**Product**
A six-axis industrial robot arm with a gripper for flat glass panels. We sell it to builders of display-inspection cells. They need one machine that moves panels between tables, and an arm strong enough for heavier tools later.

**Volume and shop**
- 300 a year.
- We have machining, turning, gear cutting, sheet work, welding, moulding, printing and painting. Foundries, forges, extruders and makers of drives, bearings and pneumatics supply us.

**Handling**
- 130 kg at the tool flange, gripper included, with 2.57 m reach to the wrist centre.
- Tables on all sides, 0.4 to 1.0 m high.
- Half a turn with full load, arm stretched, in 3 s.
- Repeatability ±0.2 mm.
- Runs round the clock.

**Panels**
- 1,134 × 576 × 9 mm, up to 15 kg, lying flat. Their short ends overhang the table.
- Touch only the outer 20 mm at each short end.
- Panels may lie 20 mm out of place along their length.
- If power or air fails, the panel stays held and the arm stands still.
- A camera and light on the tool look down past the held panel.

**Fits and surroundings**
- Tool flange to ISO 9409-1-125-6-M10.
- 400 V three-phase, 14 kW. Air at 6 bar.
- The control cabinet is a separate product. Its cables plug in at the robot's foot.
- Indoor factory, IP54.
- Floor area of the foot: 1.2 × 1.0 m at most.
- Mass, without cabinet: 1,500 kg at most.

**Design reasoning**

**What the brief asks of the joints**

1. **The stretched arm sets the shoulder.** 130 kg is 1,275 N. At full stretch the flange lies 1,050 + 1,253 + 250 = 2,553 mm from axis 2, which gives 3,260 N m. The arm's own weight adds about 3,470 N m (estimate), so axis 2 must hold 6,730 N m. Because the robot runs round the clock, I compare this with rated torque, not peak.

2. **Reach is split over two links.** 270 mm from axis 1 to the shoulder, a 1,050 mm link, then 210 mm across and 1,235 mm along the forearm: 270 + 1,050 + √(210² + 1,235²) = 2,573 mm.

3. **A pedestal lifts the shoulder to the tables' level.** With the gripper pointing down, the wrist centre is about 0.51 m above the table, so it works at 0.91 to 1.51 m. The pedestal and its plate put axis 2 at 1.085 m. The wrist still reaches 2.53 m out over the highest table. On the floor, with axis 2 at 0.67 m, it would reach about 2.42 m.

**Where the drives and the link go**

4. **Motor 3 sits at the elbow.** A parallel rod could leave it on the turret and save 30 kg × 9.81 × 1.05 m = 309 N m at axis 2. It would add a second link with its own bearings beside the cables. By the estimated masses, axis 2 has 4% left without that saving, and without a balancer; weighed links must confirm it.

5. **The link arm hangs on one side.** A link between two cheeks would carry load evenly but would enclose the hubs. On one side, the motor goes on the far end of the axis, and both hubs stay open for cables and screws. The price is twist: 325 kg beyond the link, about 0.22 m off its middle, makes 0.7 kN m. The link is therefore a closed hollow section with side walls about 12 mm thick.

6. **Axes 1 and 4 are hollow.** Their motors stand aside and drive through spur gears, so the harness runs up the middle through tubes of 90 and 45 mm bore. On axis 1 it twists 180° over 580 mm, or 310° a metre.

**Torque, axis by axis**

Motor figures are rated torque × ratio × 0.8 for losses.

| Axis | Needed, N m | Reducer, rated | Motor |
|---|---|---|---|
| 2 | 6,730 | 7,000 | 48 × 249 × 0.8 = 9,560 |
| 3 | about 2,900 | 3,724 | 35 × 185 × 0.8 = 5,180 |
| 4 | about 350 | 1,176 | 6.4 × 128.6 × 0.8 = 660 |
| 5 | about 350 | 700 | 6.4 × 161.5 × 0.8 = 830 |
| 6 | load offset only | 412 | 3.2 × 141 × 0.8 = 360 |

7. **Axis 1 is sized by acceleration.** The stretched, loaded arm has about 1,900 kg m² (estimate), of which the payload is 130 × 2.82² = 1,030. The peak of 7,840 N m gives 4.1 rad/s². At 77°/s, half a turn takes 2.34 s plus 0.33 s for starting and stopping, or 2.7 s.

8. **Cycloidal reducers carry the links on their own bearings.** They have little play, which repeatability needs, and the large joints need no other bearing. At axis 4 the forearm and load tilt the reducer with about 2,100 N m; it allows 3,920.

9. **The wrist stays narrow.** Motor 5 is 190 mm long and would stick out beside the wrist if it lay on its axis. It lies inside the forearm, 226 mm back, and drives through gears of 24, 67 and 68 teeth. Motor 6 sits inside the tilt body.

**Materials that the shoulder can carry**

10. **Aluminium for the long links, iron before axis 2.** The 270 N m left at axis 2 equals 26 kg at the elbow. Iron weighs 2.6 times as much as aluminium and would use that up in the elbow housing alone. Link arm, elbow housing and forearm are A356-T6; the small tilt body at the wrist is ductile iron. Base and turret are ductile iron, since axis 2 doesn't lift them.

11. **Washers spread the load on the aluminium hubs.** At axis 2, 18 M12 screws at 60 kN each hold 18 × 60 × 0.15 × 0.128 = 20.7 kN m by friction, against a peak of 17.5; six M16 add to that. An M12 head alone bears on 111 mm², or 540 MPa. A washer brings that to 194 MPa. Whether sand-cast A356-T6 keeps the preload at that pressure, and under the M16 too, has to be worked out.

12. **The pedestal is a hollow welded box.** Filling it with concrete would add 0.22 m³, some 530 kg, and take the robot past 1,500 kg. The sole reaches 70 mm past the top plate for six anchors. Steel-filled epoxy under the mounting plate takes up the warp from welding.

**Holding glass by its ends**

13. **Four shoes take the panel's corners.** Suction cups would touch the face and let go when air fails. Each shoe has a ledge, a lip and a side wall, and covers 17 mm of the panel's end. Open, the shoes stand 33 mm clear of each end. Each jaw closes to a fixed stop, which centres the panel.

14. **Failure keeps the grip.** The valve grips without power, and a spring lock holds each cylinder shut without air. Every arm motor has a brake; on axis 2 it holds 72 × 249 = 17.9 kN m.

15. **The frame is light.** Rails and guard beam are 30 × 30 × 3 mm aluminium tube. The gripper weighs about 25 kg (estimate). The camera's axis passes 67 mm outside the panel's long edge.

**Cables and air**

- One harness runs from the connector plate through axis 1, loops into the link arm, loops out to the elbow and passes through axis 4.
- Glands filled with resin seal it at the turret end of axis 1's tube and the elbow end of axis 4's.
- Tool lines run in a hose outside the forearm to a rotary union, so axis 6 can turn ±360°.

**Making 300 a year**

- Large housings: sand castings with cores, 1.5° general draft and 4 mm of stock in the main bores.
- Pedestal, brackets and covers: cut plate, welded or bent where needed.
- Tubes, flanges and trunnion: turned; running tracks hardened and ground.
- Gears: hobbed, carburised, ground.
- Gripper bars: sawn and drilled. Shoes: printed nylon.
- Bought: motors, reducers, bearings, seals, cylinders, valve, union, camera, light, sensors and connectors.

**Assembly and service**

1. Weld and paint the pedestal; bed the mounting plate.
2. Build turret, axis 1 reducer and base upside down, where the carrier's screws can be reached. Turn the column over and bolt it down.
3. Add motor 1 and the axis 2 drive, then the link arm.
4. Build the elbow with its two drives on the bench; screw it to the link.
5. Add forearm, hand, axis 5 reducer and trunnion, then motor 5 and its gears.
6. Draw in the harness, close the covers, fill the gear rooms with grease to 80%.
7. Set the zeros with a gauge blade in notches, and axis 6 with a pin. Fit hose and gripper on site.

The connector plate draws out on slack cable, so the encoder battery can be changed.

**Check against the brief**

- 130 kg: worked out for a load at the flange face, with 4% left at axis 2. That rests on estimated link masses, so it is to be tested. A load whose centre lies more than about 0.2 m ahead of the flange must be lighter at full stretch.
- Reach 2.57 m: met, 2.573 m.
- Tables on all sides, 0.4 to 1.0 m: met, with ±180° on axis 1.
- Half turn in 3 s: 2.7 s worked out; to be tested.
- ±0.2 mm: to be tested.
- Round the clock: not shown yet. Rated torques cover holding, at axis 2 by only 4% on estimated masses. Reducer life and the castings' fatigue have to be worked out for the real cycle; heating and the harness's twisting are to be tested.
- Panel size, 20 mm border and 20 mm misplacement: met, with 17 and 33 mm.
- Hold on failure: provided for; to be tested.
- Camera view past the panel: its axis passes 67 mm outside the edge; the width of the clear view is to be tested.
- Flange: met, with six M10 on a 125 mm circle, an 80 mm pilot and a 10 mm dowel hole.
- 400 V, 14 kW: to be tested. The motors total 23.5 kW, so the cabinet must limit how they work together.
- Air at 6 bar: met; each cylinder closes with 0.6 × π/4 × (25² − 12²) = 227 N, and squeezing the pads takes about 125 N.
- IP54: to be tested.
- Floor area: met, 1,030 × 900 mm of 1,200 × 1,000 allowed.
- Mass: about 1,280 kg estimated; to be weighed.

Trade-offs that stay open:

- Axis 1's hard stop folds a steel tube: 50 kN × 42 mm = 2.1 kJ, against 1.7 kJ in the arm. This is untested, and the tube is renewed after each overrun.
- The rubber stops of axes 2 and 3 take teaching speed only. At working speed the cabinet's monitored limits must brake first. The cabinet's maker has yet to confirm them.
- With axis 5 bent far, gripper and camera can reach the forearm and hose. The controller must therefore hold the outlines of all four, with room for the hose to sway, and stop the arm before they meet. A fixed limit on axis 5 would also bar bends that are free at other turns of axis 6. The outlines aren't drawn up yet, and are then to be tried at low speed.

One need beyond the brief is missed: axis 1's hard stop doesn't hold a motor that still pushes. With up to 7,840 N m on a pin 0.245 m from the axis, the motor adds 7,840 / 0.245 × 0.042 = 1.3 kJ, and the arm could break through. In the same 42 mm, a stronger tube would have to take 3.6 kJ, which is 1.7 + 1.3 = 3.0 kJ and a fifth more, as the arm's inertia is estimated. That means 3.6 / 0.042 = 86 kN, or 21 kN m about axis 1. In an overrun with the motor off, all of it slows the stretched arm, by 21,000 / 1,900 = 11 rad/s². The payload, 1.15 m ahead of axis 4's reducer, then tilts it with 130 × 2.82 × 11 × 1.15 = 4,640 N m, against the 3,920 it allows. A thicker wall alone is therefore no safe answer. Before release, tube and slot must be made longer, so that less force stops the arm over a longer way. Both have to be worked out with the motor's push, and with them whether pin, dog, base and reducers bear the shock; then the stop must be tried at full load and speed. The model still has the 2.1 kJ tube.

design.py (build123d, millimetres) builds the pieces and their assembly, and ends with product, the parts list, where each made piece names the folder of its shop programs. Its other words: bodies: what moves as one, the first standing still; joins: how the copies of a body hold; joints: a tree, each at 0 in the pose drawn; stops: copies that meet at the end of a range; couples: gears, screws, belts and cables; followers: pushed along until they touch; order: each copy with the way it comes from, and how far; show: about six seconds of the product at work; stands: false if it is held, hung or bolted down; mounted: what a wall, door or bench holds; pushed: stays until it is moved on; yearly: how many are made in a year; spec: the ratings, loads, sizes and flows of such a product; drives: what moves each axis; tools: tool points with their payload; harnesses: wires and cables with their ends, holds and runs, cut to length; tolerances: datums, sizes and fits that matter, by piece. Part 1 of 5:

FILE: design.py
"""Six-axis panel-handling robot, 130 kg at 2.57 m, on its pedestal, with dress pack and edge gripper."""
import math
from collections import namedtuple
from functools import cache

from build123d import *


# ---------------------------------------------------------------- axes and pose
SHOULDER = (270, 670)  # axis 2: ahead of axis 1, above the foot
LINK = 1050  # axis 2 to axis 3
OFFSET = 210  # axis 3 to axis 4
FOREARM = 1235  # axis 3 to axis 5, along axis 4
HAND = 250  # axis 5 to the tool flange
LEAN, DIP = 16, 75  # link from upright, forearm below level
DRAFT, STOCK, LEAD_IN = 1.5, 4, 0.8  # castings: draft, machining stock, chamfer of a seat
EDGE_BREAK = 0.4  # castings and large plates: cut edges that lie open to the hand are broken by so much
PLAY, PILOT_PLAY, TIGHT = 0.04, 0.14, 0.01  # taken off a spigot and off a large pilot; interference of a bearing ring or a dowel
PITCH = {3: 0.5, 4: 0.7, 5: 0.8, 6: 1, 8: 1.25, 10: 1.5, 12: 1.75, 16: 2, 20: 2.5, 25: 1.5, 40: 1.5}  # M25 and M40 are cable glands
CLEAR = {3: 3.4, 4: 4.5, 5: 5.5, 6: 6.6, 8: 9, 10: 11, 12: 13.5, 16: 17.5, 20: 22}
HEAD = {3: (5.5, 2.5), 4: (7, 3), 5: (8.5, 4), 6: (10, 5), 8: (13, 6), 10: (16, 8), 12: (18, 10), 16: (24, 14), 20: (30, 17)}  # across, key
WASHERS = {8: (8.4, 16, 1.6), 10: (10.5, 20, 2), 12: (13, 24, 2.5), 16: (17, 30, 3)}  # ISO 7089
LOCK_WASHER = (6.4, 11, 0.7)  # DIN 6798
DOWELS = {8: 16, 10: 24}  # ISO 2338: diameter, length
# Beside a spigot or a round dowel, a diamond pin only clocks: its head bears on two narrow lands, across the line between the two fits
Pin = namedtuple("Pin", "shank length hole")  # the shank's diameter and length; depth of the blind hole in which the head is captive
DIAMOND_PINS = {8: Pin(6, 9, 6), 10: Pin(8, 10, 12), 16: Pin(12, 12, 22)}
DIAMOND_LAND, DIAMOND_PLAY, DIAMOND_END_PLAY = 0.2, 0.02, 0.3  # width of a land, in diameters; taken off the head's diameter, and off its length
PIN_POSITION, LINK_PIN_POSITION = 0.08, 0.1  # zone in which their holes lie; that on the long link arm
NOTCH = (24, 6)  # mastering: a gauge blade enters the notches on both sides of an axis only at its zero
NOTCH_2, NOTCH_3, NOTCH_4 = 60, 90, 36  # degrees from the link's length, and from the forearm's far side
EYE_SEATS = {10: 28, 16: 37, 20: 42}  # spot faces for the collars of DIN 580 eye bolts, which are taken out after lifting
CENTRE = [(0, 0)]
UP = (Align.CENTER, Align.CENTER, Align.MIN)
DOWN = (Align.CENTER, Align.CENTER, Align.MAX)


def polar(r, angle, centre=(0, 0)):
    return (centre[0] + r * math.cos(math.radians(angle)), centre[1] + r * math.sin(math.radians(angle)))


def ring(pcd, count, centre=(0, 0)):
    """A bolt circle that straddles its axes."""
    return [polar(pcd / 2, 360 * (k + 0.5) / count, centre) for k in range(count)]


def groups(pcd, count, step):
    """Bolts in three groups, one over each post of a reducer's carrier."""
    return [polar(pcd / 2, 120 * g + step * (k - (count - 1) / 2)) for g in range(3) for k in range(count)]


def grid(us, vs):
    return [(u, v) for u in us for v in vs]


def both(size):
    return (-size, size)


# Places on a face. Each has its z pointing out of that face.
def top(z, points=CENTRE):
    return [Pos(x, y, z) for x, y in points]


def under(z, points=CENTRE):
    return [Pos(x, y, z) * Rot(180, 0, 0) for x, y in points]


def near(y, points=CENTRE):
    return [Pos(x, y, z) * Rot(90, 0, 0) for x, z in points]


def far(y, points=CENTRE):
    return [Pos(x, y, z) * Rot(-90, 0, 0) for x, z in points]


def front(x, points=CENTRE):
    return [Plane((x, y, z), (0, 1, 0), (1, 0, 0)).location for y, z in points]


def back(x, points=CENTRE):
    return [Plane((x, y, z), (0, 1, 0), (-1, 0, 0)).location for y, z in points]


def on(frame, places):
    return [frame * at for at in places]


def lifted(places, by):
    return [at * Pos(0, 0, by) for at in places]


def radial(places, angle, r):
    """Out along a radius, with x pointing outward."""
    return [at * Rot(0, 0, angle) * Pos(r, 0, 0) for at in places]


def rim(r, z, angles):
    return [Rot(0, 0, angle) * front(r, [(0, z)])[0] for angle in angles]


# ---------------------------------------------------------------- bought drives
# Reducer: z = 0 is the case's mounting face and the output looks along +z. kg: case, carrier, main bearing, disc, crankshaft, input.
Reducer = namedtuple("Reducer", "name ratio od flange pilot case out_d out_z spigot bore sun screw holes out_holes kg")
R1 = Reducer("hollow cycloidal reducer, size 320, 35.6:1, 3136 N m", 35.6, 436, (0, 102), 366, (-30, 102), 330, 118, 140, 106, 130, 16, ring(400, 8), {12: groups(280, 6, 14.5)},
             (46, 52, 1.7, 5.6, 1.7, 12))
R2 = Reducer("cycloidal reducer, size 700, 249:1, 7000 N m", 249, 395, (0, 40), 345, (-75, 55), 300, 65, 90, 40, 28, 12, ring(370, 24), {12: groups(256, 6, 14.5), 16: groups(180, 2, 28)},
             (22, 46, 1.9, 4.8, 3, 0.86))
R3 = Reducer("cycloidal reducer, size 380, 185:1, 3724 N m", 185, 284, (0, 32), 240, (-65, 46), 212, 55, 70, 36, 28, 10, ring(262, 20), {10: groups(180, 6, 14.5), 12: groups(124, 2, 28)},
             (9.2, 19, 0.67, 2, 1.2, 0.86))
R4 = Reducer("hollow cycloidal reducer, size 120, 36.75:1, 1176 N m, tilting moment 3920 N m", 36.75, 256, (0, 30), 204, (-40, 38), 176, 46, 90, 59, 76, 10, ring(232, 12), {12: groups(140, 3, 22)},
             (7.1, 8.4, 0.4, 0.81, 0.24, 3.6))
R5 = Reducer("flat cycloidal reducer with input shaft, size 70, 57:1, 700 N m", 57, 176, (-16, 0), 146, (-18, 23), 120, 28, 45, 20, 19, 6, ring(162, 16), {10: groups(94, 2, 22)},
             (1.9, 2.3, 0.12, 0.23, 0.12, 0.11))
R6 = Reducer("cycloidal reducer, size 42, 141:1, 412 N m", 141, 160, (0, 24), 124, (-8, 44), 100, 54, 40, 28, 26, 8, ring(142, 12), {8: groups(62, 3, 27)},
             (2.4, 2.2, 0.14, 0.22, 0.09, 0.06))
SPIGOT, MOTOR_SPIGOT = 5, 3  # length of a carrier's spigot, and of a motor's
CENTRE_RACE = 14  # by how much the bearing in a hollow reducer's carrier is wider than its centre gear
CENTRE_BEARINGS = {1: (120, 150, 16), 4: (70, 90, 10)}  # 6824 and 6814 carry the centre gears' toothed ends in the castings; the first stands above the grease, so it is sealed and greased for life
LIP, SEAL_TIGHT = 1, 0.3  # how far a shaft spreads its seal's lip; by how much the seal is wider than its seat
SQUEEZED = 0.8  # share of its thickness that a gasket or an O-ring keeps when fitted
MOTOR_CORD, MOTOR_GLAND = 1.5, 4  # O-ring on each motor's spigot; by how much its counterbore is wider
MOTOR_SEAL = (12, 4)  # lip seal in each motor's spigot, which keeps the gear room's grease from bearings and brake: by how much it is wider than the journal; its width
CORD, GROOVE = 2, (2.8, 1.6)  # O-ring on each case's pilot; its groove's width and depth
# Motor: z = 0 is the flange's face, the shaft looks along +z and the sockets along +x.
Shaft = namedtuple("Shaft", "d length key_w key_h key_l screw washer")
Motor = namedtuple("Motor", "name side flange body brake length spigot pcd screw shaft sockets kg")
LARGE = Motor("AC servo motor 400 V 5.5 kW, 35 N m, with shaft seal, 24 V brake of 72 N m and absolute encoder", 180, 18, 205, 258, 300, 114.3, 200, 12, Shaft(35, 79, 10, 8, 50, 8, 44), (180, 280), 30)
HEAVY = LARGE._replace(name="AC servo motor 400 V 7.5 kW, 48 N m, with shaft seal, 24 V brake of 72 N m and absolute encoder", body=251, brake=304, length=346, sockets=(226, 326), kg=36)
MEDIUM = Motor("AC servo motor 400 V 2 kW, 6.4 N m, with shaft seal, 24 V brake of 8 N m and absolute encoder", 100, 10, 128, 162, 190, 95, 115, 8, Shaft(19, 40, 6, 6, 20, 6, 28), (112, 176), 6.8)
SMALL = Motor("AC servo motor 400 V 1 kW, 3.2 N m, with shaft seal, 24 V brake of 3.8 N m and absolute encoder", 80, 8, 108, 134, 172, 70, 90, 6, Shaft(16, 30, 5, 5, 16, 5, 22), (142,), 3.6)
Gear = namedtuple("Gear", "module teeth width")
CENTRE_GEAR_1, PINION_1 = Gear(2.5, 107, 25), Gear(2.5, 25, 27)
CENTRE_GEAR_4, PINION = Gear(2, 84, 16), Gear(2, 24, 16)  # axes 4 and 5 share one pinion
IDLER, WHEEL = Gear(2, 67, 20), Gear(2, 68, 16)
BACKLASH = 0.1
HUB_PROUD = 0.5  # a keyed hub stands so far past its shaft's end, so that the end washer clamps it against the shoulder
PINION_1_HUB, PINION_HUB = (52, 73 + HUB_PROUD), (36, 34 + HUB_PROUD)  # diameter, length over all


def apart(a, b):
    return a.module * (a.teeth + b.teeth) / 2


# ---------------------------------------------------------------- pedestal and base
PEDESTAL, PEDESTAL_X = (890, 760), -90
PEDESTAL_H, PEDESTAL_TOP, PEDESTAL_WALL, PEDESTAL_SOLE = 400, 25, 8, 20
WELD_LAND, SOLE_RIM = 10, 70
PLASMA_EDGE = 1.5  # chamfer round a plasma-cut plate
PLATE, PLATE_T = 660, 15  # the foot bolts go through it into the pedestal
PLATE_SEAT, PLATE_SEAT_Z = (183, 154, 40), 13  # a milled seat at each corner: where it begins, its width, its corners' radius
BEDDING = 2  # steel-filled epoxy under the plate, which takes up the warp of the welded top
BREATHER = (12, 10, 17, 6)  # drain plug in the plate's middle: thread, its length, across flats, head
FOOT, FOOT_R, FOOT_H, RELIEF, RELIEF_H = 640, 45, 44, 380, 12
FOOT_BOLTS = grid(both(280), both(225)) + grid(both(225), both(280))  # sunk
FOOT_SEAT = 22
FOOT_DOWELS = [(-222, 222), (222, -222)]  # a round dowel and a diamond pin
FOOT_CORNER, FOOT_CORNER_H = 122, 50  # raised pads
FOOT_EYES = grid(both(FOOT / 2 - FOOT_R), both(FOOT / 2 - FOOT_R))  # M20 right through, to lift the arm and to turn the column over
DOME = [(311, 40), (302, 64), (284, 101), (255, 144), (217, 176), (178, 183)]
DOME_ROOM = [(284, 36), (262, 90), (236, 128), (200, 156)]
BASE_TOP, BASE_CEILING, BASE_MOUTH = 196, 160, 350
BOX_X, BOX_W, BOX_H = -340, 262, 176  # connector box at the rear
WINDOW, WINDOW_Z = (200, 96), 102
PANEL, PANEL_T, GASKET_T = (244, 136), 5, 1.5  # connector plate
PANEL_SCREWS = grid((-112, 0, 112), both(58))
POWER_SOCKET, SIGNAL_SOCKETS, AIR_SOCKET, PANEL_EARTH = (-45, 20), [(-18, -26), (-54, -26)], (-85, -26), (1, -38)
SIGNAL_SCREWS = grid(both(10), both(10))  # M23 square flange
POWER_CUTOUT, POWER_SCREWS = (86, 35), grid(both(51.5), both(16))  # heavy-duty bulkhead housing, size 16B
BOARD, BOARD_AT, BOARD_LIFT = (84, 84, 1.6), (52, 0), 10
BOARD_HOLES, HOLDER_PEGS = grid(both(37), both(37)), [(-23.2, -24), (23.2, -36)]
BASE_TOOLING, TURRET_TOOLING = grid(both(298), both(150)), [polar(282, a) for a in (55, 125, 180, 235)]  # holes that hold the castings on the mill
EARTH_AT, EARTH_BLOCK = (282, -176), (28, 22, 24)
ZERO_BOSS, ZERO_BOSS_TOP = (-22, 26, -236, -214), 194
# Axis 1 is mastered at -90 degrees, where the notch in the turret's pointer stands over that in the base's boss and the stop dog is out of the way
POINTER, POINTER_R, POINTER_BAR, POINTER_SCREWS = (20, 100, 12), 228, (52, 12), both(19)  # width, length, thickness
# Stop of axis 1: a dog under the turret drags a pin and its slide along a slot in the base. From 1.2 degrees past each half turn a steel tube on the slide
# folds against the slot's end: about 50 kN over 42 mm take 2.1 kJ, more than the stretched arm brings at full speed and load. The tube is renewed afterwards.
STOP_PIN_Y, STOP_TRAVEL, STOP_PAD_Z, STOP_PLAY = 245, 50, 170, 0.5
STOP_SLIDE, STOP_PIN, STOP_PIN_TIGHT = (90, 60, 45), (40, 87), 0.06  # length, width, height; diameter, length; its interference
STOP_TUBE, STOP_TUBE_SEAT = (35, 2, 70), 10  # diameter, wall, length
STOP_SLOT = (STOP_SLIDE[0] + 2 * (STOP_TUBE[2] - STOP_TUBE_SEAT + STOP_TRAVEL), STOP_SLIDE[1] + STOP_PLAY, STOP_SLIDE[2] + STOP_PLAY)
STOP_COVER, STOP_COVER_SCREWS = (360, 124, 12), grid((-160, -75, -25, 25, 75, 160), both(44))
DOG_T, DOG_HALF = 10, [(168, 94), (198, 94), (224, 25), (270, 25)]
DOG_SCREWS = [polar(math.hypot(*R1.holes[0]), a) for a in both(180 / len(R1.holes))]

# ---------------------------------------------------------------- turret
NECK_TOP = 314
DISC = [(246, 300), (253, 364), (314, 377), (316, 392), (292, 416)]
UPRIGHT = [(-28, 402, 20), (268, 362, 20), (328, 392, 20), (360, 450, -12), (*SHOULDER, 224), (20, 668, -23), (-28, 625, 20)]  # corners: x, z, radius
CHEEK, TURRET_FAR, TURRET_WEB = -125, 45, -84
TURRET_WINDOW = [(142, 444, 22), (218, 431, 14)]
TURRET_HOLLOW = [(90, 432, 12), (215, 398, -20), (262, 378, 10), (314, 404, 12), (314, 480, 10), (104, 560, 10)]
TURRET_RECESS = [(303, 399, 6), (329, 399, 6), (326, 427, 7)]
TURRET_EYES = [polar(240, a) for a in (45, 150, 300, 210)]  # M16
SEAT_2, MOTOR_2_Y, MOTOR_1_Z, GEAR_ROOM_1 = -65, 100, 445, 397
TURRET_FLOOR = MOTOR_1_Z + STOCK  # of the cable bay
MOTOR_1_ANGLE = 90
MOTOR_1_AT = polar(apart(CENTRE_GEAR_1, PINION_1), MOTOR_1_ANGLE)
# A cast lug with a buffer: axis, angle of the buffer's face, side on which the lug lies, radius at which the buffer begins, its length along the radius
Stop = namedtuple("Stop", "centre angle way r length")
BUFFER, BUFFER_T, BUFFER_SEAT = (50, 36), 10, (14, 55)  # seat: width of the cutter, depth below the cheek
TURRET_STOPS = [Stop(SHOULDER, 182, 1, 234, BUFFER[0]), Stop(SHOULDER, -61, -1, 234, BUFFER[0])]
TAB = [(-56, 424), (68, 424), (68, 520), (40, 586), (-34, 586), (-34, 644), (-156, 644), (-156, 544), (-56, 544)]  # cable plate
TAB_T, TAB_LIFT, TAB_HOLES, TAB_SCREWS = 4, 2, [(-146, 630), (-146, 596)], [(-14, 450), (-14, 570)]
Tube = namedtuple("Tube", "od bore flange thick pilot length track cone screw holes seal")  # track: the hardened length at its end; cone: the seal's lead-in, so much under size and so long
TUBE_1 = Tube(100, 90, 134, 6, R1.bore, 280, 58, (6, 8), 5, ring(120, 4), (120, 12))
TUBE_4 = Tube(55, 45, 86, 5, R4.bore, 200, 30, (4, 6), 4, ring(74, 4), (72, 8))
TUBE_PILOT = 8
Gland = namedtuple("Gland", "m across bore")
Hood = namedtuple("Hood", "tube length gland ears")  # stands over a tube's open end; its gland seals and grips the harness far up the axis
HOOD_1, HOOD_4 = Hood(TUBE_1, 210, Gland(40, 46, 26), ring(132, 3)), Hood(TUBE_4, 210, Gland(25, 30, 17), ring(104, 3))
HOOD_WALL, HOOD_FOOT, GLAND_H, NUT_PLAY = 3, 4, 26, 1.6
HOOD_EAR, HOOD_RIB, HOOD_RIB_Y = 24, (2.5, 36), 8.5  # width of an ear; thickness and height of the two ribs on it; their place
HOOD_ROOT_R, HOOD_ROOF_R = HOOD_WALL / 2, NUT_PLAY / 2  # inside corners: at foot and ribs; round the gland's nut
LIMITER = (8, 11, 1)  # steel sleeve in each ear, which takes the screw's preload: diameter, its flange, the flange's thickness

# ---------------------------------------------------------------- link arm: x along it from axis 2
LINK_FACE, LINK_BACK, LINK_PARTING, HUB_FLOOR, HUB_SEAT = -130, -152, -166, -168, -152
LINK_PLANS = [(LINK_BACK, 202, 112, 148), (LINK_PARTING, 204, 121, 150), (-252, 194, 118, 147), (-326, 178, 88, 118)]  # y, shoulder radius, half waist, elbow radius
LINK_CROWN = [(-230, -250), (0, -286), (200, -310), (380, -317), (620, -308), (872, -290)]
LINK_NOSE = [(1015, -186), (1230, -178)]
LINK_WALL, LINK_HOLLOW = 12, (150, 945)
SHOULDER_RECESS, ELBOW_RECESS = [(-4, 0, 158), (16, 0, 158)], [(918, 0, 62), (LINK, 0, 128)]
PADS, PAD = [(256, -323), (768, -307)], (32, 126)  # raised pads: x, y of their faces; size
LINK_TOOLING = grid([902], both(44))  # in the nose of the upper recess, to hold the link on the mill
PAD_HOLES = (-51, -17, 17, 51)  # M8, which also take the brackets that lift the link
DOG_Y, SHOULDER_DOG, ELBOW_DOG = -76, (228, 282, 33), (164, 206, 11)  # cast on the link's back, to meet the buffers: radii, half angle
DOG_FOOT_Y, DOG_FOOT = -136, (136, 212, 30)  # spreads the elbow dog's load
LINK_EARTH = (62, 104)
CLAMP_PLATE, CLAMP_PLATE_T = (-14, 62, -82, 48), 4

# ---------------------------------------------------------------- elbow housing: x along axis 4 from axis 3
BARREL = [(0, 0, 160), (168, -42, 30), (246, 28, -42), (266, 104, 24), (266, 150, 24), (60, 150, 24)]
FIN = [(0, 60, 60), (262, 100, 26), (262, 268, 26), (186, 304, 26), (34, 236, 24), (-62, 205, -56)]
FIN_Y, FIN_INSIDE, ELBOW_FAR = -112, -86, 150
FIN_WINDOW = [(92, 222, 7), (124, 214, 7), (122, 246, 7)]
FIN_HOLES = [(22, 184), (40, 232), (148, 184)]  # threads that hold the housing on the mill
BAY_FLOOR = 163
DRUM_R, DRUM = 128, (170, 300)
ELBOW_EYE = top(OFFSET + DRUM_R - 4, [(225, 30)])  # M10, to lift the elbow alone
SEAT_3, MOTOR_3_Y, MOTOR_WELL = -75, 80, 262
MOTOR_4_ANGLE = 30
MOTOR_4_AT = polar(apart(CENTRE_GEAR_4, PINION), MOTOR_4_ANGLE, (0, OFFSET))
ELBOW_LOBE = [(100, -70, 12), (166, -38, 14), (246, 28, -58), (250, 92, 4), (180, 102, -6), (164, 138, 10), (60, 136, 12)]
ELBOW_NOOK = [(88, 141, 6), (142, 88, 6), (146, 141, 6)]
ELBOW_POCKET = [(170, 62, 8), (184, 62, 8), (262, 100, 8), (262, 122, 8), (168, 122, 8)]
ELBOW_STOPS = [Stop((0, 0), 2, 1, 168, BUFFER[1]), Stop((0, 0), 148, -1, 168, BUFFER[1])]
DOG_WAY = [(60, -160, 6), (230, -160, 6), (230, 6, 6), (60, 0, 6)]  # cast into the barrel's nose
ELBOW_BOSS, ELBOW_BOSS_H = (118, 162, 128, 160), 14

# ---------------------------------------------------------------- forearm and wrist
ROOT, ROOT_D, ROOT_BOLTS = (372, 392), 262, ring(238, 20)
ROOT_PILOT, ROOT_BORE, ROOT_NECK = 200, 172, 218  # spigot in the adapter, cored mouth, inner edge of the washers' seat
FOREARM_ROWS = [(384, 103, 103, 2), (450, 96, 96, 2), (520, 89, 89, 2.1), (590, 85, 84, 2.3), (660, 85, 81, 2.6), (730, 98, 82, 3), (800, 136, 87, 3.4), (870, 178, 94, 3.8),
                (940, 198, 97, 4), (1010, 204, 96, 4), (1080, 208, 94, 4), (1150, 212, 99, 4), (FOREARM, 214, 112, 4)]  # x, half width, half height, fullness
FOREARM_WALL, SIDE, FORK, THROAT = 11, 140, 66, 1080
GEAR_FLOOR, GEAR_WALL, FAR_FLOOR = -90, -70, 96
COVER_R, COVER_HALF, COVER_NOSE, COVER_RIM, COVER_T = 105, 87, (880, 62), 15, 6
COVER = [(COVER_NOSE[0], 0, COVER_NOSE[1]), (960, 60 - COVER_HALF, 60), (1120, -COVER_HALF - 200, -200), (FOREARM, 0, COVER_R), (1120, COVER_HALF + 200, -200), (960, COVER_HALF - 60, 60)]
COVER_SCREWS = ([polar(COVER_NOSE[1] - COVER_RIM / 2, a, (COVER_NOSE[0], 0)) for a in (112, 157, 203, 248)] + grid((945, 1005, 1065, 1125), both(COVER_HALF - COVER_RIM / 2))
                + [polar(COVER_R - COVER_RIM / 2, a, (FOREARM, 0)) for a in (-105, -63, -21, 21, 63, 105)])
COVER_PLUG = [(909, 0)]
BELLY_PAD, BELLY_PAD_Y, BELLY_HOLES = (864, 908, -101, -60), -132, grid((876, 896), [-88])
IDLER_X = FOREARM - apart(IDLER, WHEEL)
MOTOR_5_X = IDLER_X - apart(PINION, IDLER)
MOTOR_PLATE, MOTOR_PLATE_SHIFT, MOTOR_PLATE_SCREWS = (154, 130, 12), 7, grid(both(62), both(26))  # 12 or more of land round the cored opening
MOTOR_PLATE_DOWELS = grid([70], both(44))  # a round dowel and a diamond pin fix the pinion's distance from the idler
IDLER_BEARING, WRIST_BEARING, WRIST_SEAL = (20, 47, 14), (75, 95, 10), (72, 95, 10)  # 6204; 6815 and its seal share one bore
WRIST_RING, WRIST_GROOVE = (2.3, 1.5), (73.2, 1.6, 3.4)  # snap ring that keeps the 6815 against the trunnion's lip: height, thickness; its groove: diameter, width, land beside it
FLOAT = 1  # room behind a bearing whose outer ring slides in its seat, so that the reducer alone places the shaft
IDLER_PIN = (28, 26, 18, 5)  # collar diameter and height, spigot diameter and length
TILT_HALF, TILT_R, TILT_FLANGE, TILT_ROOM = 62, 64, (142, 157), 88
LEAD_WAY = (16, 8)  # width and depth of the groove in which the leads of motor 6 slide in
NOSE_T, NOSE_PILOT, NOSE_SUNK = 16, 118, 3  # plate that carries motor 6
TRUNNION_BORE, TRUNNION_FACE, TRUNNION_LIP, TRUNNION_SCREWS = 38, 68, (80, 4), ring(59, 6)  # its spigot and the carrier's share one bore through the tilt body
# Mastering of axis 6, with the gripper on: from behind the tilt body's flange a gauge pin passes nose and reducer case and enters the tool flange only at its zero
GAUGE_PIN, GAUGE_WAY, GAUGE_AT = 6, 7, [(0, -math.hypot(*R6.holes[0]))]
TIE_BAR, TIE_BAR_SCREWS = (14, 10, 14), [polar(math.hypot(*TRUNNION_SCREWS[0]), a) for a in both(120)]  # across the trunnion: width, underside, top
TIE_AT = (TIE_BAR_SCREWS[0][0], 44)  # where the leads of motor 6 leave it along their coil
TRAY, TRAY_H, TRAY_SCREWS, TRAY_PLUGS, TRAY_TIE = (950, 1150, -64, 64), (6, 10), grid((1090, 1135), [0]), 972, 1030  # plug holder, on which the leads of motor 6 glide
FLANGE_D, FLANGE_PILOT, FLANGE_HOLES, FLANGE_DOWEL = 160, 80, [polar(125 / 2, 60 * k) for k in range(6)], [(0, 125 / 2)]  # ISO 9409-1-125-6-M10
COLLAR_D, COLLAR_T, COLLAR_ARM, COLLAR_EAR, COLLAR_SLIT = 184, 25, (124, 108), 106, 6
COLLAR_BORE, COLLAR_LUG, COLLAR_SCREW = R6.od + 0.1, (48, 108), 96

# ---------------------------------------------------------------- gripper: z up from the tool flange
UNION_H, UNION_D = 40, (FLANGE_D + 2, 172, 198)  # the rotor is a cup round the tool flange: its bore, its track, the stator
BAR, BAR_WALL, RAIL_L, RAIL_Y, CROSS_X = 30, 3, 1086, 300, (-430, -90, 90, 430)
CROSS_L = 2 * RAIL_Y - BAR
HUB_PLATE, HUB_PORT, HUB_SCREWS = (210, 380, 12), 60, (-170, -110, 110, 170)
UNION_DOWEL, HUB_DOWEL = ([(way * y, x) for x, y in FLANGE_DOWEL] for way in (1, -1))
RAIL_Z = -UNION_H - HUB_PLATE[2] - BAR / 2
CYLINDER, CYLINDER_X, STROKE = (246, 100, 36), 400, 50
CYLINDER_SCREWS, JAW_SCREWS = both(42), both(14)  # the cylinder's threads lie outside its guide rods
JAW_X, JAW_Z, JAW_L, FINGER_T = 575, RAIL_Z - (BAR + CYLINDER[2]) / 2, 590, 8
FINGER = [(-22, 15), (-22, -15), (2, -48), (16, -110), (16, -152), (2, -158), (2, -166), (36, -166), (36, -100), (20, 15)]
# A shoe behind each finger takes a corner of the panel between a level ledge, a lip and a side wall
WORK, PAD_T, PAD_SQUEEZE = (1134, 576, 9), 8, 1  # with both jaws on their inner stops the panel squeezes each pad (40 Shore A) by so much, about 125 N a jaw
SHOE, SHOE_Z, SHOE_WALL, SHOE_LEAD, SHOE_SCREWS = (36, 28, 32), -152, 6, 3, grid([29], both(7))
SHOE_MOUTH = (WORK[0] / 2 - PAD_SQUEEZE + PAD_T - (JAW_X - STROKE / 2), WORK[2] + 3)
SHOE_PAD = (SHOE[2] - SHOE_WALL - 1, SHOE_MOUTH[1] - 1, PAD_T)
END_SCREWS = grid(both(7.5), [0])  # two in each end of a solid bar
BEAM_L, BEAM_Z, HANGER = 1356, -175, (100, 170, 12)  # hanger: top, bottom, thickness
HANGER_TOP, HANGER_FOOT = grid(both(39), [0]), grid(both(55), [0])
CAMERA_X, CAMERA, CAMERA_Z, LENS, LIGHT = -143, (60, 56, 150), 22, (48, 86), (180, 130, 30)
POST, POST_Z = (50, 12, 280), -145
POST_SCREWS, CAMERA_SCREWS, LIGHT_SCREWS = grid(both(14), [RAIL_Z]), grid([0], (50, 120)), grid([0], (-125, -95))
SENSOR_X = (-195, 165)
SENSOR_AT = (55, -35)  # the cranked holder sets the barrel so far inward and down, over the panel
VALVE, VALVE_Y = (90, 50, 30), 160
VALVE_SCREWS = grid(both(35), [VALVE_Y])
# A throttle in each of the valve's two exhaust ports meters the air out of the cylinders, and is set and locked at the jaws' speed
THROTTLE, THROTTLE_NEEDLE, EXHAUST_PORTS = (5, 4, 8, 4, 14), (4, 26), grid(both(14), [-18])  # thread, its length, across flats, hexagon's height, body's height; diameter, height

# ---------------------------------------------------------------- frames of the links, in the pose
F0 = Pos(0, 0, PEDESTAL_H + BEDDING + PLATE_SEAT_Z)
F2 = F0 * Pos(SHOULDER[0], 0, SHOULDER[1]) * Rot(0, LEAN - 90, 0)
F3 = F2 * Pos(LINK, 0, 0) * Rot(0, DIP + 90 - LEAN, 0)
F4 = F3 * Pos(0, 0, OFFSET)
F5 = F4 * Pos(FOREARM, 0, 0) * Rot(0, 90 - DIP, 0)
FT = F5 * Pos(HAND, 0, 0) * Rot(0, -90, 0)
# Seats of the drives, each in the frame of the link that carries it
CASE_1, MOTOR_1 = under(NECK_TOP)[0], under(MOTOR_1_Z, [MOTOR_1_AT])[0] * Rot(0, 0, 180)
CASE_2, OUTPUT_2, MOTOR_2 = near(SEAT_2, [SHOULDER])[0], near(SEAT_2)[0], near(MOTOR_2_Y, [SHOULDER])[0] * Rot(0, 0, 90)
CASE_3, OUTPUT_3, MOTOR_3 = near(SEAT_3)[0], near(SEAT_3, [(LINK, 0)])[0], near(MOTOR_3_Y)[0] * Rot(0, 0, 90)
CASE_4, MOTOR_4 = front(DRUM[1], [(0, OFFSET)])[0], front(DRUM[0], [MOTOR_4_AT])[0]
CASE_5, OUTPUT_5, MOTOR_5 = far(GEAR_FLOOR, [(FOREARM, 0)])[0], far(GEAR_FLOOR)[0], near(GEAR_FLOOR, [(MOTOR_5_X, 0)])[0] * Rot(0, 0, 180)
CASE_6, MOTOR_6 = front(TILT_FLANGE[1] + NOSE_T)[0], front(TILT_FLANGE[1] - NOSE_SUNK)[0]
HOOD_1_AT, HOOD_4_AT = Pos(0, 0, TURRET_FLOOR), back(DRUM[0] - STOCK, [(0, OFFSET)])[0] * Rot(0, 0, 90)
# Cable clamps: seat (x along the cable), bore, height of the pillars under it, degrees by which its ring is swivelled outward and aside
Clamp = namedtuple("Clamp", "seat bore pillar swivel", defaults=(None,))
DRESS_PADS = [(406, 536, 94), (854, 948, 104)]  # on the forearm: x from, x to, height
TOOL_BOX, TOOL_BOX_X = (64, 60, 58), 492
CLAMP_FOOT, CLAMP_L, CLAMP_RISE = 5, 24, 8
CLAMPS = {"base": Clamp(under(BASE_CEILING, [(-135, 0)])[0], HOOD_1.gland.bore, 70),
          "axis 1": Clamp(front(-HOOD_1.gland.bore / 2 - CLAMP_RISE, [(0, 108)])[0] * Rot(0, 0, 90), HOOD_1.gland.bore, 0),
          "feed 2": Clamp(radial(far(TURRET_FAR - 2, [SHOULDER]), -128, 182)[0] * Rot(0, 0, 90), 12, 70),
          "tab": Clamp(near(CHEEK - TAB_LIFT - TAB_T, [(-93, 575)])[0] * Rot(0, 0, -90), 44, 0),
          "shoulder": Clamp(near(HUB_FLOOR, [(62, 30)])[0] * Rot(0, 0, -12), 44, 50),
          "link": Clamp(near(HUB_FLOOR, [(935, 0)])[0], 36, 20),
          "elbow": Clamp(near(FIN_Y + 2, [(172, 278)])[0] * Rot(0, 0, 140), 36, 20),
          "bay": Clamp(top(BAY_FLOOR, [(14, 0)])[0], 36, 75),
          "forearm": Clamp(far(GEAR_WALL, [(858, 0)])[0], HOOD_4.gland.bore, 70),
          "dress root": Clamp(top(DRESS_PADS[0][2], [(420, 0)])[0], 54, 70),
          "dress middle": Clamp(top(DRESS_PADS[1][2], [(901, 0)])[0] * Rot(0, 0, -75), 54, 20),
          "dress end": Clamp(near(-COLLAR_ARM[0], [(TILT_FLANGE[1] + NOSE_T + COLLAR_T / 2, 0)])[0], 54, 0, (20, -10))}
BRACKET_W, BRACKET_T = 72, 6  # on the pillars of the base's clamp; it holds the next clamp on axis 1
STRAP, STRAP_SCREWS = (72, CLAMP_L, 3), grid((-26, 0, 26), [0])  # closes the swivel clamp


def clamp_feet(bore, swivel):
    return grid([0], both(bore / 2 + (18 if swivel else 14)))


def clamp_holes(name):
    return on(CLAMPS[name].seat, top(0, clamp_feet(CLAMPS[name].bore, CLAMPS[name].swivel)))


# ---------------------------------------------------------------- sketches and features
def belt(corners, inset=0):
    """Start, middle and end of the arc at each rounded corner (x, y, radius), anticlockwise; a negative radius is a hollow."""
    normals = []
    for (x0, y0, r0), (x1, y1, r1) in zip(corners, corners[1:] + corners[:1]):
        normals.append(math.degrees(math.atan2(y1 - y0, x1 - x0) - math.acos((r0 - r1) / math.hypot(x1 - x0, y1 - y0))))
    arcs = []
    for (x, y, r), a, b in zip(corners, normals[-1:] + normals, normals):
        sweep = (b - a) % 360 if r > 0 else -((a - b) % 360)
        arcs.append([polar(r - inset, a + sweep * k / 2, (x, y)) for k in range(3)])
    return arcs


def contour(corners, inset=0, plane=Plane.XY):
    """The face inside rounded corners that straight lines join."""
    arcs = belt(corners, inset)
    with BuildSketch(plane) as sketch:
        with BuildLine():
            for arc, following in zip(arcs, arcs[1:] + arcs[:1]):
                ThreePointArc(*arc)
                Line(arc[2], following[0])
        make_face()
    return sketch.sketch.face()


def oblong(u0, u1, v0, v1, r):
    return [(u0 + r, v0 + r, r), (u1 - r, v0 + r, r), (u1 - r, v1 - r, r), (u0 + r, v1 - r, r)]


def side(y):
    return Plane.XZ.offset(-y)


def slab(corners, y0, y1, edge=0, draft=DRAFT):
    """A cast wall from y0 to y1, drafted both ways from the parting at y = 0."""
    with BuildPart() as wall:
        loft([contour(corners, abs(y) * math.tan(math.radians(draft)), side(y)) for y in sorted({y0, 0, y1})], ruled=True)
        if edge:
            fillet([e for e in wall.edges() if abs(e.center().Y) > 1 and min(abs(e.center().Y - y0), abs(e.center().Y - y1)) < 0.01], edge)
    return wall.part


def turned(profile, at=Pos(), mode=Mode.ADD):
    """Revolves a profile of (radius, z) about the z of a place."""
    plane = Plane(at * Plane.XZ.location)
    with BuildSketch(plane) as half:
        Polygon(*profile, align=None)
    revolve(half.sketch.faces(), Axis(plane.origin, plane.y_dir), mode=mode)


def sleeve(bore, outside, z0, z1, at=Pos(), mode=Mode.ADD):
    turned([(bore / 2, z0), (outside / 2, z0), (outside / 2, z1), (bore / 2, z1)], at, mode)


def block(x0, x1, y0, y1, z0, z1, mode=Mode.ADD):
    with Locations((x0, y0, z0)):
        Box(x1 - x0, y1 - y0, z1 - z0, align=Align.MIN, mode=mode)


# A machined feature at each of its places. face: cleared above the place, size (length, width); spot: the same, round;
# seat: a chamfered bore; drill, ream, tap, countersink: holes; sink: a flat counterbore whose floor is the place;
# slot: along the place's x, size (length between centres, width); trough: a cast pocket's walls and floor, size (length, width). cored: what is open before.
TROUGH_R = 11
Cut = namedtuple("Cut", "name kind places size depth cored", defaults=(0,))


def machine(cuts):
    for cut in cuts:
        with BuildPart(mode=Mode.PRIVATE) as tool:
            if cut.kind == "face":
                Box(*cut.size, cut.depth, align=UP)
            elif cut.kind in ("spot", "sink"):
                Cylinder(cut.size / 2, cut.depth, align=UP)
            elif cut.kind == "slot":
                with BuildSketch():
                    SlotCenterToCenter(*cut.size)
                extrude(amount=-cut.depth)
            elif cut.kind == "trough":
                with BuildSketch():
                    RectangleRounded(*cut.size, TROUGH_R)
                extrude(amount=-cut.depth)
            elif cut.kind == "back face":
                sleeve(cut.cored, cut.size, 0, cut.depth)
            elif cut.kind == "seat":
                r = cut.size / 2
                turned([(0, 0), (r + LEAD_IN, 0), (r, -LEAD_IN), (r, -cut.depth), (0, -cut.depth)])
            else:
                r, (core, end) = cut.size / 2, drilled(cut)
                step = [(r, -cut.depth), (core / 2, -cut.depth)] if core < cut.size else []
                if cut.kind == "countersink":
                    r = sunk_head(cut.size)[0] / 2
                    step = [(core / 2, core / 2 - r)]
                turned([(0, 0), (r, 0), *step, (core / 2, -end), (0, -end - 0.3 * core)])
        add([at * tool.part for at in cut.places], mode=Mode.SUBTRACT)


def drilled(cut):
    """Diameter and depth of the drill that makes a hole, or that goes before its tap or reamer."""
    if cut.kind == "tap":
        return cut.size - PITCH[cut.size], cut.depth + 3 * PITCH[cut.size]
    if cut.kind == "countersink":
        return CLEAR[cut.size], cut.depth
    return (cut.size - (0.25 if cut.size > 13 else 0.15), cut.depth + 2) if cut.kind == "ream" else (cut.size, cut.depth)


def holes(places, d, depth):
    with Locations(*places):
        Cylinder(d / 2, depth, align=DOWN, mode=Mode.SUBTRACT)


def stop_lug(stop):
    """Cast behind a buffer, with stock for its seat."""
    face, tip = BUFFER_T + 2, stop.r + stop.length - 2
    corners = [(stop.r - 26, face), (tip, face), (tip, face + 26), (stop.r - 36, face + 62)][::stop.way]
    return slab([(*polar(behind, stop.angle + 90 * stop.way, polar(r, stop.angle, stop.centre)), 8) for r, behind in corners], CHEEK, 0)


def behind_buffer(stop, by):
    return radial(near(CHEEK, [stop.centre]), stop.angle, stop.r + stop.length / 2)[0] * Pos(0, stop.way * by, 0)


def buffer_seats(stops):
    width, depth = BUFFER_SEAT
    return Cut("buffer seats", "slot", [behind_buffer(stop, BUFFER_T - width / 2) * Pos(5, 0, 0) for stop in stops], (stops[0].length + 10, width), depth)


def notch(n, places, depth=8):
    return Cut(f"axis {n} mastering notch", "slot", places, NOTCH, depth)


def lifting_threads(m, places, depth):
    return [Cut("eye bolt seats", "sink", places, EYE_SEATS[m], 10), Cut("eye bolt threads", "tap", places, m, depth)]


def dowel(unit):
    """Diameter and place of the diamond pin that clocks a carrier, between two groups of its screws"""
    return 8 if unit in (R5, R6) else 10, [polar(max(math.hypot(*points[0]) for points in unit.out_holes.values()), 60 if unit is R2 else 180)]


def dowel_hole(unit, output, depth=0):
    d, points = dowel(unit)
    return Cut("carrier dowel", "ream", on(output, under(unit.out_z, points)), DIAMOND_PINS[d].shank, depth or DIAMOND_PINS[d].length + 2)


def centre_seats(bearing, tube, at):
    """From the gear room outward: the centre gear's bearing and the tube's seal."""
    (bore, outside, width), way = bearing, tube.od + 8
    return [Cut("centre bearing seat", "seat", [at], outside, width + FLOAT, way),
            Cut("tube seal seat", "seat", lifted([at], -width - FLOAT), *tube.seal, way)]


def motor_seat(name, motor, at, wall, cored, thread=25):
    """Spigot bore, the O-ring's counterbore and four threads for a motor's flange."""
    return [Cut(f"{name} spigot", "seat", on(at, under(0)), motor.spigot, wall, cored),
            Cut(f"{name} O-ring seat", "spot", on(at, under(SQUEEZED * MOTOR_CORD)), motor.spigot + MOTOR_GLAND, MOTOR_CORD, motor.spigot),
            Cut(f"{name} screws", "tap", on(at, under(0, ring(motor.pcd, 4))), motor.screw, thread)]


# ---------------------------------------------------------------- base
BASE_HOLDS = [Cut("tooling holes", "drill", top(FOOT_H, BASE_TOOLING), CLEAR[6], 34)]
BASE_CUTS = [Cut("foot pads", "face", under(0, grid(both(255), both(255))), (140, 136), 8),
             Cut("foot bolts", "drill", under(0, FOOT_BOLTS), CLEAR[20], 24),
             Cut("foot dowels", "ream", under(0, FOOT_DOWELS), 16, 22),
             Cut("carrier screw seats", "sink", on(CASE_1, top(NECK_TOP - BASE_CEILING, R1.out_holes[12])), 22, 8),
             Cut("clamp seats", "sink", clamp_holes("base"), 22, 8),
             Cut("reducer face", "face", top(BASE_TOP), (360, 360), 8),
             Cut("carrier pilot", "seat", top(BASE_TOP), R1.spigot, 42, R1.spigot - 2 * STOCK),
             Cut("carrier screws", "drill", on(CASE_1, under(R1.out_z, R1.out_holes[12])), CLEAR[12], 38),
             dowel_hole(R1, CASE_1),
             Cut("clamp screws", "tap", [at * Pos(0, 0, BASE_CEILING - BASE_TOP) * Rot(180, 0, 0) for at in clamp_holes("base")], 6, 39),
             notch(1, radial(top(ZERO_BOSS_TOP), -90, 226)),
             Cut("mastering face", "slot", top(ZERO_BOSS_TOP, [(sum(ZERO_BOSS[:2]) / 2, ZERO_BOSS[2] + 1)]), (26, NOTCH[1]), 20),
             Cut("stop pad", "face", top(STOP_PAD_Z, [(0, STOP_PIN_Y + 5)]), (STOP_COVER[0] + 76, STOP_COVER[1] + 14), 15),
             Cut("stop slot", "trough", top(STOP_PAD_Z, [(0, STOP_PIN_Y)]), STOP_SLOT[:2], STOP_SLOT[2]),
             Cut("stop cover screws", "tap", on(Pos(0, STOP_PIN_Y), top(STOP_PAD_Z, STOP_COVER_SCREWS)), 12, 22),
             Cut("foot bolt seats", "sink", top(FOOT_SEAT, FOOT_BOLTS), 33, FOOT_CORNER_H - FOOT_SEAT + 2),
             *lifting_threads(20, top(FOOT_CORNER_H - 2, FOOT_EYES), FOOT_CORNER_H + 4),
             Cut("earth block seat", "sink", top(FOOT_H - 2, [EARTH_AT]), 38, 3),
             Cut("earth screw", "tap", top(FOOT_H - 2, [EARTH_AT]), 8, 18),
             Cut("connector face", "face", back(BOX_X, [(0, 94)]), (280, 180), 6),
             Cut("stop slot drain", "drill", far(STOP_PIN_Y + STOP_COVER[1] / 2 + 4, [(0, STOP_PAD_Z - STOP_SLOT[2] + 4.5)]), 8, 38),
             Cut("connector plate screws", "tap", back(BOX_X, [(y, WINDOW_Z + z) for y, z in PANEL_SCREWS]), 6, 14)]


@cache
def base_skin():
    """Parted at the foot's underside, drawn along z."""
    with BuildPart() as skin:
        with BuildSketch(Plane.XY.offset(RELIEF_H)) as foot:
            RectangleRounded(FOOT, FOOT, FOOT_R)
        extrude(amount=FOOT_H - RELIEF_H, taper=3)
        fillet(skin.edges().group_by(Axis.Z)[-1], 8)
        pad = (FOOT - RELIEF) / 2
        with BuildSketch(Plane.XY.offset(RELIEF_H)):
            with GridLocations(FOOT - pad, FOOT - pad, 2, 2):
                RectangleRounded(pad - 2, pad - 2, FOOT_R - 1)
        extrude(amount=-RELIEF_H - STOCK, taper=3)
        with BuildPart() as corners:
            with BuildSketch(Plane.XY.offset(FOOT_CORNER_H - 20)):
                with GridLocations(FOOT - FOOT_CORNER - 4, FOOT - FOOT_CORNER - 4, 2, 2):
                    RectangleRounded(FOOT_CORNER, FOOT_CORNER, FOOT_R - 2)
            extrude(amount=20, taper=3)
            fillet(corners.edges().group_by(Axis.Z)[-1], 8)
        with BuildSketch(Plane.XZ):
            with BuildLine():
                Spline(*DOME)
                Polyline(DOME[-1], (170, BASE_TOP + STOCK), (0, BASE_TOP + STOCK), (0, DOME[0][1]), DOME[0])
            make_face()
        revolve(axis=Axis.Z)
        with BuildPart() as box:
            extrude(contour(oblong(BOX_X - 5.9, -120, -BOX_W / 2 - 4, BOX_W / 2 + 4, 12), plane=Plane.XY.offset(RELIEF_H)), BOX_H - RELIEF_H, taper=DRAFT)
            fillet(box.edges().group_by(Axis.Z)[-1], 6)
        extrude(contour(oblong(*ZERO_BOSS, 6), plane=Plane.XY.offset(150)), ZERO_BOSS_TOP - 150, taper=3)  # boss for the notch of axis 1
        with BuildSketch(Pos(0, STOP_PIN_Y, FOOT_H - STOCK)):  # pad for the stop of axis 1
            RectangleRounded(STOP_COVER[0] + 8, STOP_COVER[1] + 8, 16)
        extrude(amount=STOP_PAD_Z - FOOT_H + 2 * STOCK, taper=DRAFT)
        with BuildSketch(Pos(0, STOP_PIN_Y, STOP_PAD_Z + 3 * STOCK)):
            RectangleRounded(STOP_SLOT[0] - 6, STOP_SLOT[1] - 6, TROUGH_R)
        extrude(amount=-STOP_SLOT[2] - 2 * STOCK, taper=DRAFT, mode=Mode.SUBTRACT)
    return skin.part


@cache
def base_core():
    """The room under the dome and in the connector box"""
    with BuildPart() as core:
        neck, ceiling = R1.spigot / 2 - STOCK, BASE_CEILING - STOCK
        turned([(0, -50), (BASE_MOUTH / 2 - 4, -50), (BASE_MOUTH / 2, RELIEF_H), (BASE_MOUTH / 2, DOME_ROOM[0][1]), *DOME_ROOM, (neck, ceiling), (neck, BASE_TOP), (neck - 4, 260), (0, 260)])
        floor = STOP_PAD_Z - STOP_SLIDE[2] - 17  # under the stop's slot
        block(-FOOT, FOOT, 165, FOOT, floor, BASE_TOP, Mode.SUBTRACT)
        extrude(contour(oblong(*both(STOP_SLOT[0] / 2), 120, STOP_PIN_Y + 38, 16), plane=Plane.XY.offset(DOME_ROOM[0][1])), floor - DOME_ROOM[0][1])
        with BuildSketch(Plane.YZ.offset(-180)):
            with Locations((0, WINDOW_Z)):
                RectangleRounded(*WINDOW, 8)
        extrude(amount=BOX_X + 110)
    return core.part


def make_base():
    with BuildPart() as base:
        add(base_skin())
        add(base_core(), mode=Mode.SUBTRACT)
        machine(BASE_HOLDS + BASE_CUTS)
    return base.part


# ---------------------------------------------------------------- turret
TURRET_PLUGS = far(TURRET_FAR - 2, [polar(156, a, SHOULDER) for a in (90, -50)]) + top(DISC[-1][1] - 4, grid([-150], both(30)))
TURRET_HOLDS = [Cut("tooling holes", "drill", top(DISC[-1][1], TURRET_TOOLING), CLEAR[6], 52), Cut("hood screws", "tap", on(HOOD_1_AT, top(0, HOOD_1.ears)), 5, 14)]

TURRET_CUTS = [Cut("underside", "face", under(NECK_TOP), (510, 510), 6),
               Cut("axis 1 pilot", "seat", under(NECK_TOP), R1.pilot, 32, R1.pilot - 2 * STOCK),
               *centre_seats(CENTRE_BEARINGS[1], TUBE_1, under(GEAR_ROOM_1)[0]),
               Cut("axis 1 case screws", "tap", on(CASE_1, top(0, R1.holes)), R1.screw, 32),
               Cut("pointer screws", "tap", under(NECK_TOP, grid([POINTER_R], POINTER_SCREWS)), 5, 12),
               buffer_seats(TURRET_STOPS),
               Cut("cable plate seats", "sink", near(CHEEK - TAB_LIFT, TAB_SCREWS), 28, 4),
               Cut("axis 2 recess", "seat", near(CHEEK, [SHOULDER]), R2.od + 3, SEAT_2 - CHEEK, R2.pilot - 2 * STOCK),
               Cut("axis 2 pilot", "seat", [CASE_2], R2.pilot, 22, R2.pilot - 2 * STOCK),
               Cut("axis 2 case screws", "tap", on(CASE_2, top(0, R2.holes)), R2.screw, 24),
               notch(2, radial(near(CHEEK, [SHOULDER]), 90 + NOTCH_2, 211)),
               Cut("cable plate screws", "tap", near(CHEEK - TAB_LIFT, TAB_SCREWS), 8, 16),
               Cut("clamp seats", "sink", clamp_holes("feed 2"), 20, 4),
               Cut("clamp screws", "tap", clamp_holes("feed 2"), 6, 12),
               Cut("motor 2 face", "face", far(MOTOR_2_Y, [SHOULDER]), (270, 270), 6),
               *motor_seat("motor 2", LARGE, MOTOR_2, 10, 104),
               Cut("motor 1 face", "face", top(MOTOR_1_Z, [MOTOR_1_AT]), (210, 204), 16),
               *motor_seat("motor 1", LARGE, MOTOR_1, 10, 104),
               *lifting_threads(16, top(DISC[-1][1] - 7, TURRET_EYES), 30),
               Cut("plug seats", "sink", TURRET_PLUGS, 20, 12),
               Cut("grease ports", "tap", TURRET_PLUGS, 10, 32)]


@cache
def turret_skin():
    """Parted at y = 0, drawn along y."""
    with BuildPart() as skin:
        with BuildSketch(Plane.XZ) as half:
            Polygon((0, DISC[0][1]), *DISC, (0, DISC[-1][1]), align=None)
            fillet([v for v in half.vertices() if 350 < v.Y < 400], 7)
        revolve(axis=Axis.Z)
        add(slab(oblong(-340, 340, NECK_TOP - 5.9, DISC[-1][1] - 1, 10), -330, 330, draft=1.05), mode=Mode.INTERSECT)
        add(slab(UPRIGHT, CHEEK, TURRET_FAR, 9))
        add([stop_lug(stop) for stop in TURRET_STOPS])
        loft([contour(TURRET_RECESS, inset, side(CHEEK + y)) for y, inset in ((0, 0), (10, 2))], mode=Mode.SUBTRACT)
        for at in near(CHEEK, TAB_SCREWS):
            turned([(0, -10), (13, -10), (11, TAB_LIFT + 2), (0, TAB_LIFT + 2)], at)
        add(slab(oblong(-104, 104, 380, MOTOR_1_Z + 10, 16), -82, 262, 5))  # plinth of motor 1
        turned([(0, 0), (140, 0), (124, MOTOR_2_Y + STOCK - 40), (0, MOTOR_2_Y + STOCK - 40)], far(40, [SHOULDER])[0])  # boss of motor 2
    return skin.part


@cache
def turret_cores():
    """Gear room with the cable bay over it; room of the axis 2 reducer; window."""
    with BuildPart() as gear_room:
        extrude(contour(oblong(-130, 72, TURRET_FLOOR, 720, 8), plane=side(TURRET_WEB)), TURRET_WEB - 68)
        sleeve(0, R2.od + 20, -200, 200, CASE_2, Mode.SUBTRACT)
        r, way = R1.pilot / 2 - STOCK, TUBE_1.od / 2 + 4
        turned([(0, 240), (r, 250), (r, 356), (r + 30, 364), (r + 30, 388), (r, GEAR_ROOM_1), (way, GEAR_ROOM_1), (way, 470), (0, 470)])
        sleeve(0, 104, 346, 500, Pos(*MOTOR_1_AT))
    with BuildPart() as reducer_room:
        r = R2.pilot / 2
        turned([(0, 130), (R2.od / 2 - 7, 130), (R2.od / 2 - 3, STOCK), (r - STOCK, STOCK), (r - STOCK, -18), (r + 2, -21), (r + 2, -80), (108, -80), (88, -130),
                (52, -130), (52, -170), (49, -230), (0, -230)], CASE_2)
    with BuildPart() as window:
        extrude(contour(TURRET_WINDOW, plane=side(CHEEK - 50)), CHEEK - 20)
        with BuildPart():  # the wall behind the window is hollow
            extrude(contour(TURRET_HOLLOW, plane=side(CHEEK + 26)), CHEEK - TURRET_FAR + 48)
            sleeve(0, R2.od + 20, -200, 200, CASE_2, Mode.SUBTRACT)
    return gear_room.part, reducer_room.part, window.part


def make_turret():
    with BuildPart() as turret:
        add(turret_skin())
        for core in turret_cores():
            add(core, mode=Mode.SUBTRACT)
        machine(TURRET_HOLDS + TURRET_CUTS)
    return turret.part


# ---------------------------------------------------------------- link arm
HUBS = (("axis 2", R2, OUTPUT_2), ("axis 3", R3, OUTPUT_3))
LINK_PLUGS = near(HUB_FLOOR, [(0, 0), (LINK, 0)])
LINK_BOND = near(HUB_FLOOR + 2, [LINK_EARTH])
LINK_HOLDS = [Cut("tooling threads", "tap", LINK_PLUGS, 8, 28), Cut("tooling holes", "drill", near(HUB_FLOOR, LINK_TOOLING), CLEAR[6], 44),
              Cut("clamp screws", "tap", clamp_holes("shoulder") + clamp_holes("link"), 6, 45)]
LINK_CUTS = [*[Cut(f"{name} face", "spot", on(at, under(unit.out_z)), unit.od + 16, STOCK, unit.spigot - 2 * STOCK) for name, unit, at in HUBS],
             *[Cut(f"{name} pilot", "seat", on(at, under(unit.out_z)), unit.spigot, SPIGOT + 1, unit.spigot - 2 * STOCK) for name, unit, at in HUBS],
             *[Cut(f"{name} M{m} screws", "drill", on(at, under(unit.out_z, points)), CLEAR[m], 24) for name, unit, at in HUBS for m, points in unit.out_holes.items()],
             *[Cut(f"{name} M{m} seats", "sink", on(at, top(unit.out_z + LINK_FACE - HUB_SEAT, points)), WASHERS[m][1] + 1, 18) for name, unit, at in HUBS for m, points in unit.out_holes.items()],
             *[dowel_hole(unit, at)._replace(name=f"{name} dowel", kind="seat") for name, unit, at in HUBS],
             notch(2, radial(far(LINK_FACE), -NOTCH_2, 206)),
             notch(3, radial(far(LINK_FACE, [(LINK, 0)]), -NOTCH_3, 152)),
             Cut("sprue seat", "spot", far(DOG_Y - 2, [(sum(SHOULDER_DOG[:2]) / 2, 0)]), 60, 8),
             Cut("clamp screw shanks", "drill", clamp_holes("shoulder"), CLEAR[6], 5),
             Cut("earth seat", "sink", LINK_BOND, 20, 4),
             Cut("earth screw", "tap", LINK_BOND, 6, 16),
             *[Cut("pad", "face", near(y, [(x, 0)]), (PAD[0] + 10, PAD[1] + 10), 6) for x, y in PADS],
             *[Cut("pad threads", "tap", near(y, grid([x], PAD_HOLES)), 8, 11) for x, y in PADS]]


def link_plan(shoulder, waist, elbow):
    flank = [(440, waist + 603, -600), (740, waist + 898, -900)]
    return [(0, 0, shoulder), *[(x, -z, r) for x, z, r in flank], (LINK, 0, elbow), *flank[::-1]]


def link_crown(inset):
    """All that lies outside the link's bowed outer face."""
    with BuildPart() as outside:
        with BuildSketch(Pos(0, inset, 0)) as profile:
            with BuildLine():
                Spline(*LINK_CROWN)
                Polyline(LINK_CROWN[-1], *LINK_NOSE, (LINK_NOSE[-1][0], -400), (LINK_CROWN[0][0], -400), LINK_CROWN[0])
            make_face()
            fillet([v for v in profile.vertices() if 800 < v.X < 1100], 70)
        extrude(amount=250, both=True)
    return outside.part


def sector(sizes, at, height):
    inner, outer, half = sizes
    with BuildSketch(at) as plan:
        Circle(outer)
        Circle(inner, mode=Mode.SUBTRACT)
        Polygon((0, 0), *(polar(2 * outer, a) for a in both(half)), align=None, mode=Mode.INTERSECT)
        fillet(plan.vertices(), 5)
    extrude(plan.sketch, height, taper=DRAFT)


@cache
def link_skin():
    """Parted at its widest plan, drawn along y."""
    with BuildPart() as skin:
        loft([contour(link_plan(*plan), plane=side(y)) for y, *plan in LINK_PLANS], ruled=True)
        fillet([e for e in skin.edges() if abs(e.center().Y - LINK_PLANS[2][0]) < 0.1], 50)
        add(link_crown(0), mode=Mode.SUBTRACT)
        crown = [e for f in skin.faces() if f.normal_at().Y < -0.7 for e in f.edges()]
        fillet([e for e in crown if crown.count(e) == 1], 10)
        for x, r, unit in ((0, LINK_PLANS[0][1] - 1, R2), (LINK, LINK_PLANS[0][3] - 1, R3)):
            high, pit = LINK_FACE + STOCK - LINK_BACK, unit.spigot / 2 - STOCK
            turned([(0, 0), (r, 0), (r - 1, high), (pit, high), (pit - 1, 9), (0, 9)], far(LINK_BACK, [(x, 0)])[0])
        for sizes, x, turn, y in ((SHOULDER_DOG, 0, 0, DOG_Y), (ELBOW_DOG, LINK, 180, DOG_Y), (DOG_FOOT, LINK, 180, DOG_FOOT_Y)):
            sector(sizes, far(LINK_PARTING, [(x, 0)])[0] * Rot(0, 0, turn), y - LINK_PARTING)
        for x, y in PADS:
            with BuildSketch(side(y + 20)):
                with Locations((x, 0)):
                    RectangleRounded(PAD[0] + 2, PAD[1] + 2, 10)
            extrude(amount=23, taper=3)
    return skin.part


@cache
def link_core():
    """Both hub recesses, and the cable way that joins them."""
    with BuildPart() as core:
        loft([contour(link_plan(*plan), LINK_WALL, side(min(y, HUB_FLOOR - 4))) for y, *plan in LINK_PLANS[1:]], ruled=True)
        add(link_crown(LINK_WALL), mode=Mode.SUBTRACT)
        block(*LINK_HOLLOW, -400, 0, -200, 200, Mode.INTERSECT)
        for corners in (SHOULDER_RECESS, ELBOW_RECESS):
            extrude(contour(corners, -LINK_WALL - 4, side(HUB_FLOOR)), 220, mode=Mode.SUBTRACT)
        with BuildSketch(Plane.YZ.offset(100)):
            with Locations((-224, 0)):
                RectangleRounded(88, 92, 26)
        extrude(amount=820)
        for corners, blend in ((SHOULDER_RECESS, 14), (ELBOW_RECESS, 6)):
            with BuildPart() as recess:
                loft([contour(corners, inset, side(y)) for y, inset in ((HUB_FLOOR, 0), (HUB_FLOOR - 220, -8))], ruled=True)
                fillet(recess.edges().group_by(Axis.Y)[-1], blend)
    return core.part


def make_link_arm():
    with BuildPart() as link:
        add(link_skin())
        add(link_core(), mode=Mode.SUBTRACT)
        machine(LINK_HOLDS + LINK_CUTS)
    return link.part


# ---------------------------------------------------------------- elbow housing
ELBOW_PLUGS, DRUM_PLUGS = far(MOTOR_3_Y, grid(both(106), [0])), back(DRUM[0] - STOCK, [polar(72, a, (0, OFFSET)) for a in (100, 200, 340)])
ELBOW_HOLDS = [Cut("tooling threads", "tap", near(FIN_Y, FIN_HOLES), 8, 30), Cut("axis 4 grease ports", "tap", DRUM_PLUGS, 8, 28),
               Cut("hood screws", "tap", on(HOOD_4_AT, top(0, HOOD_4.ears)), 5, 14), Cut("bay clamp screws", "tap", clamp_holes("bay"), 6, 12)]
GEAR_ROOM_4 = front(DRUM[0] + 20, [(0, OFFSET)])[0]
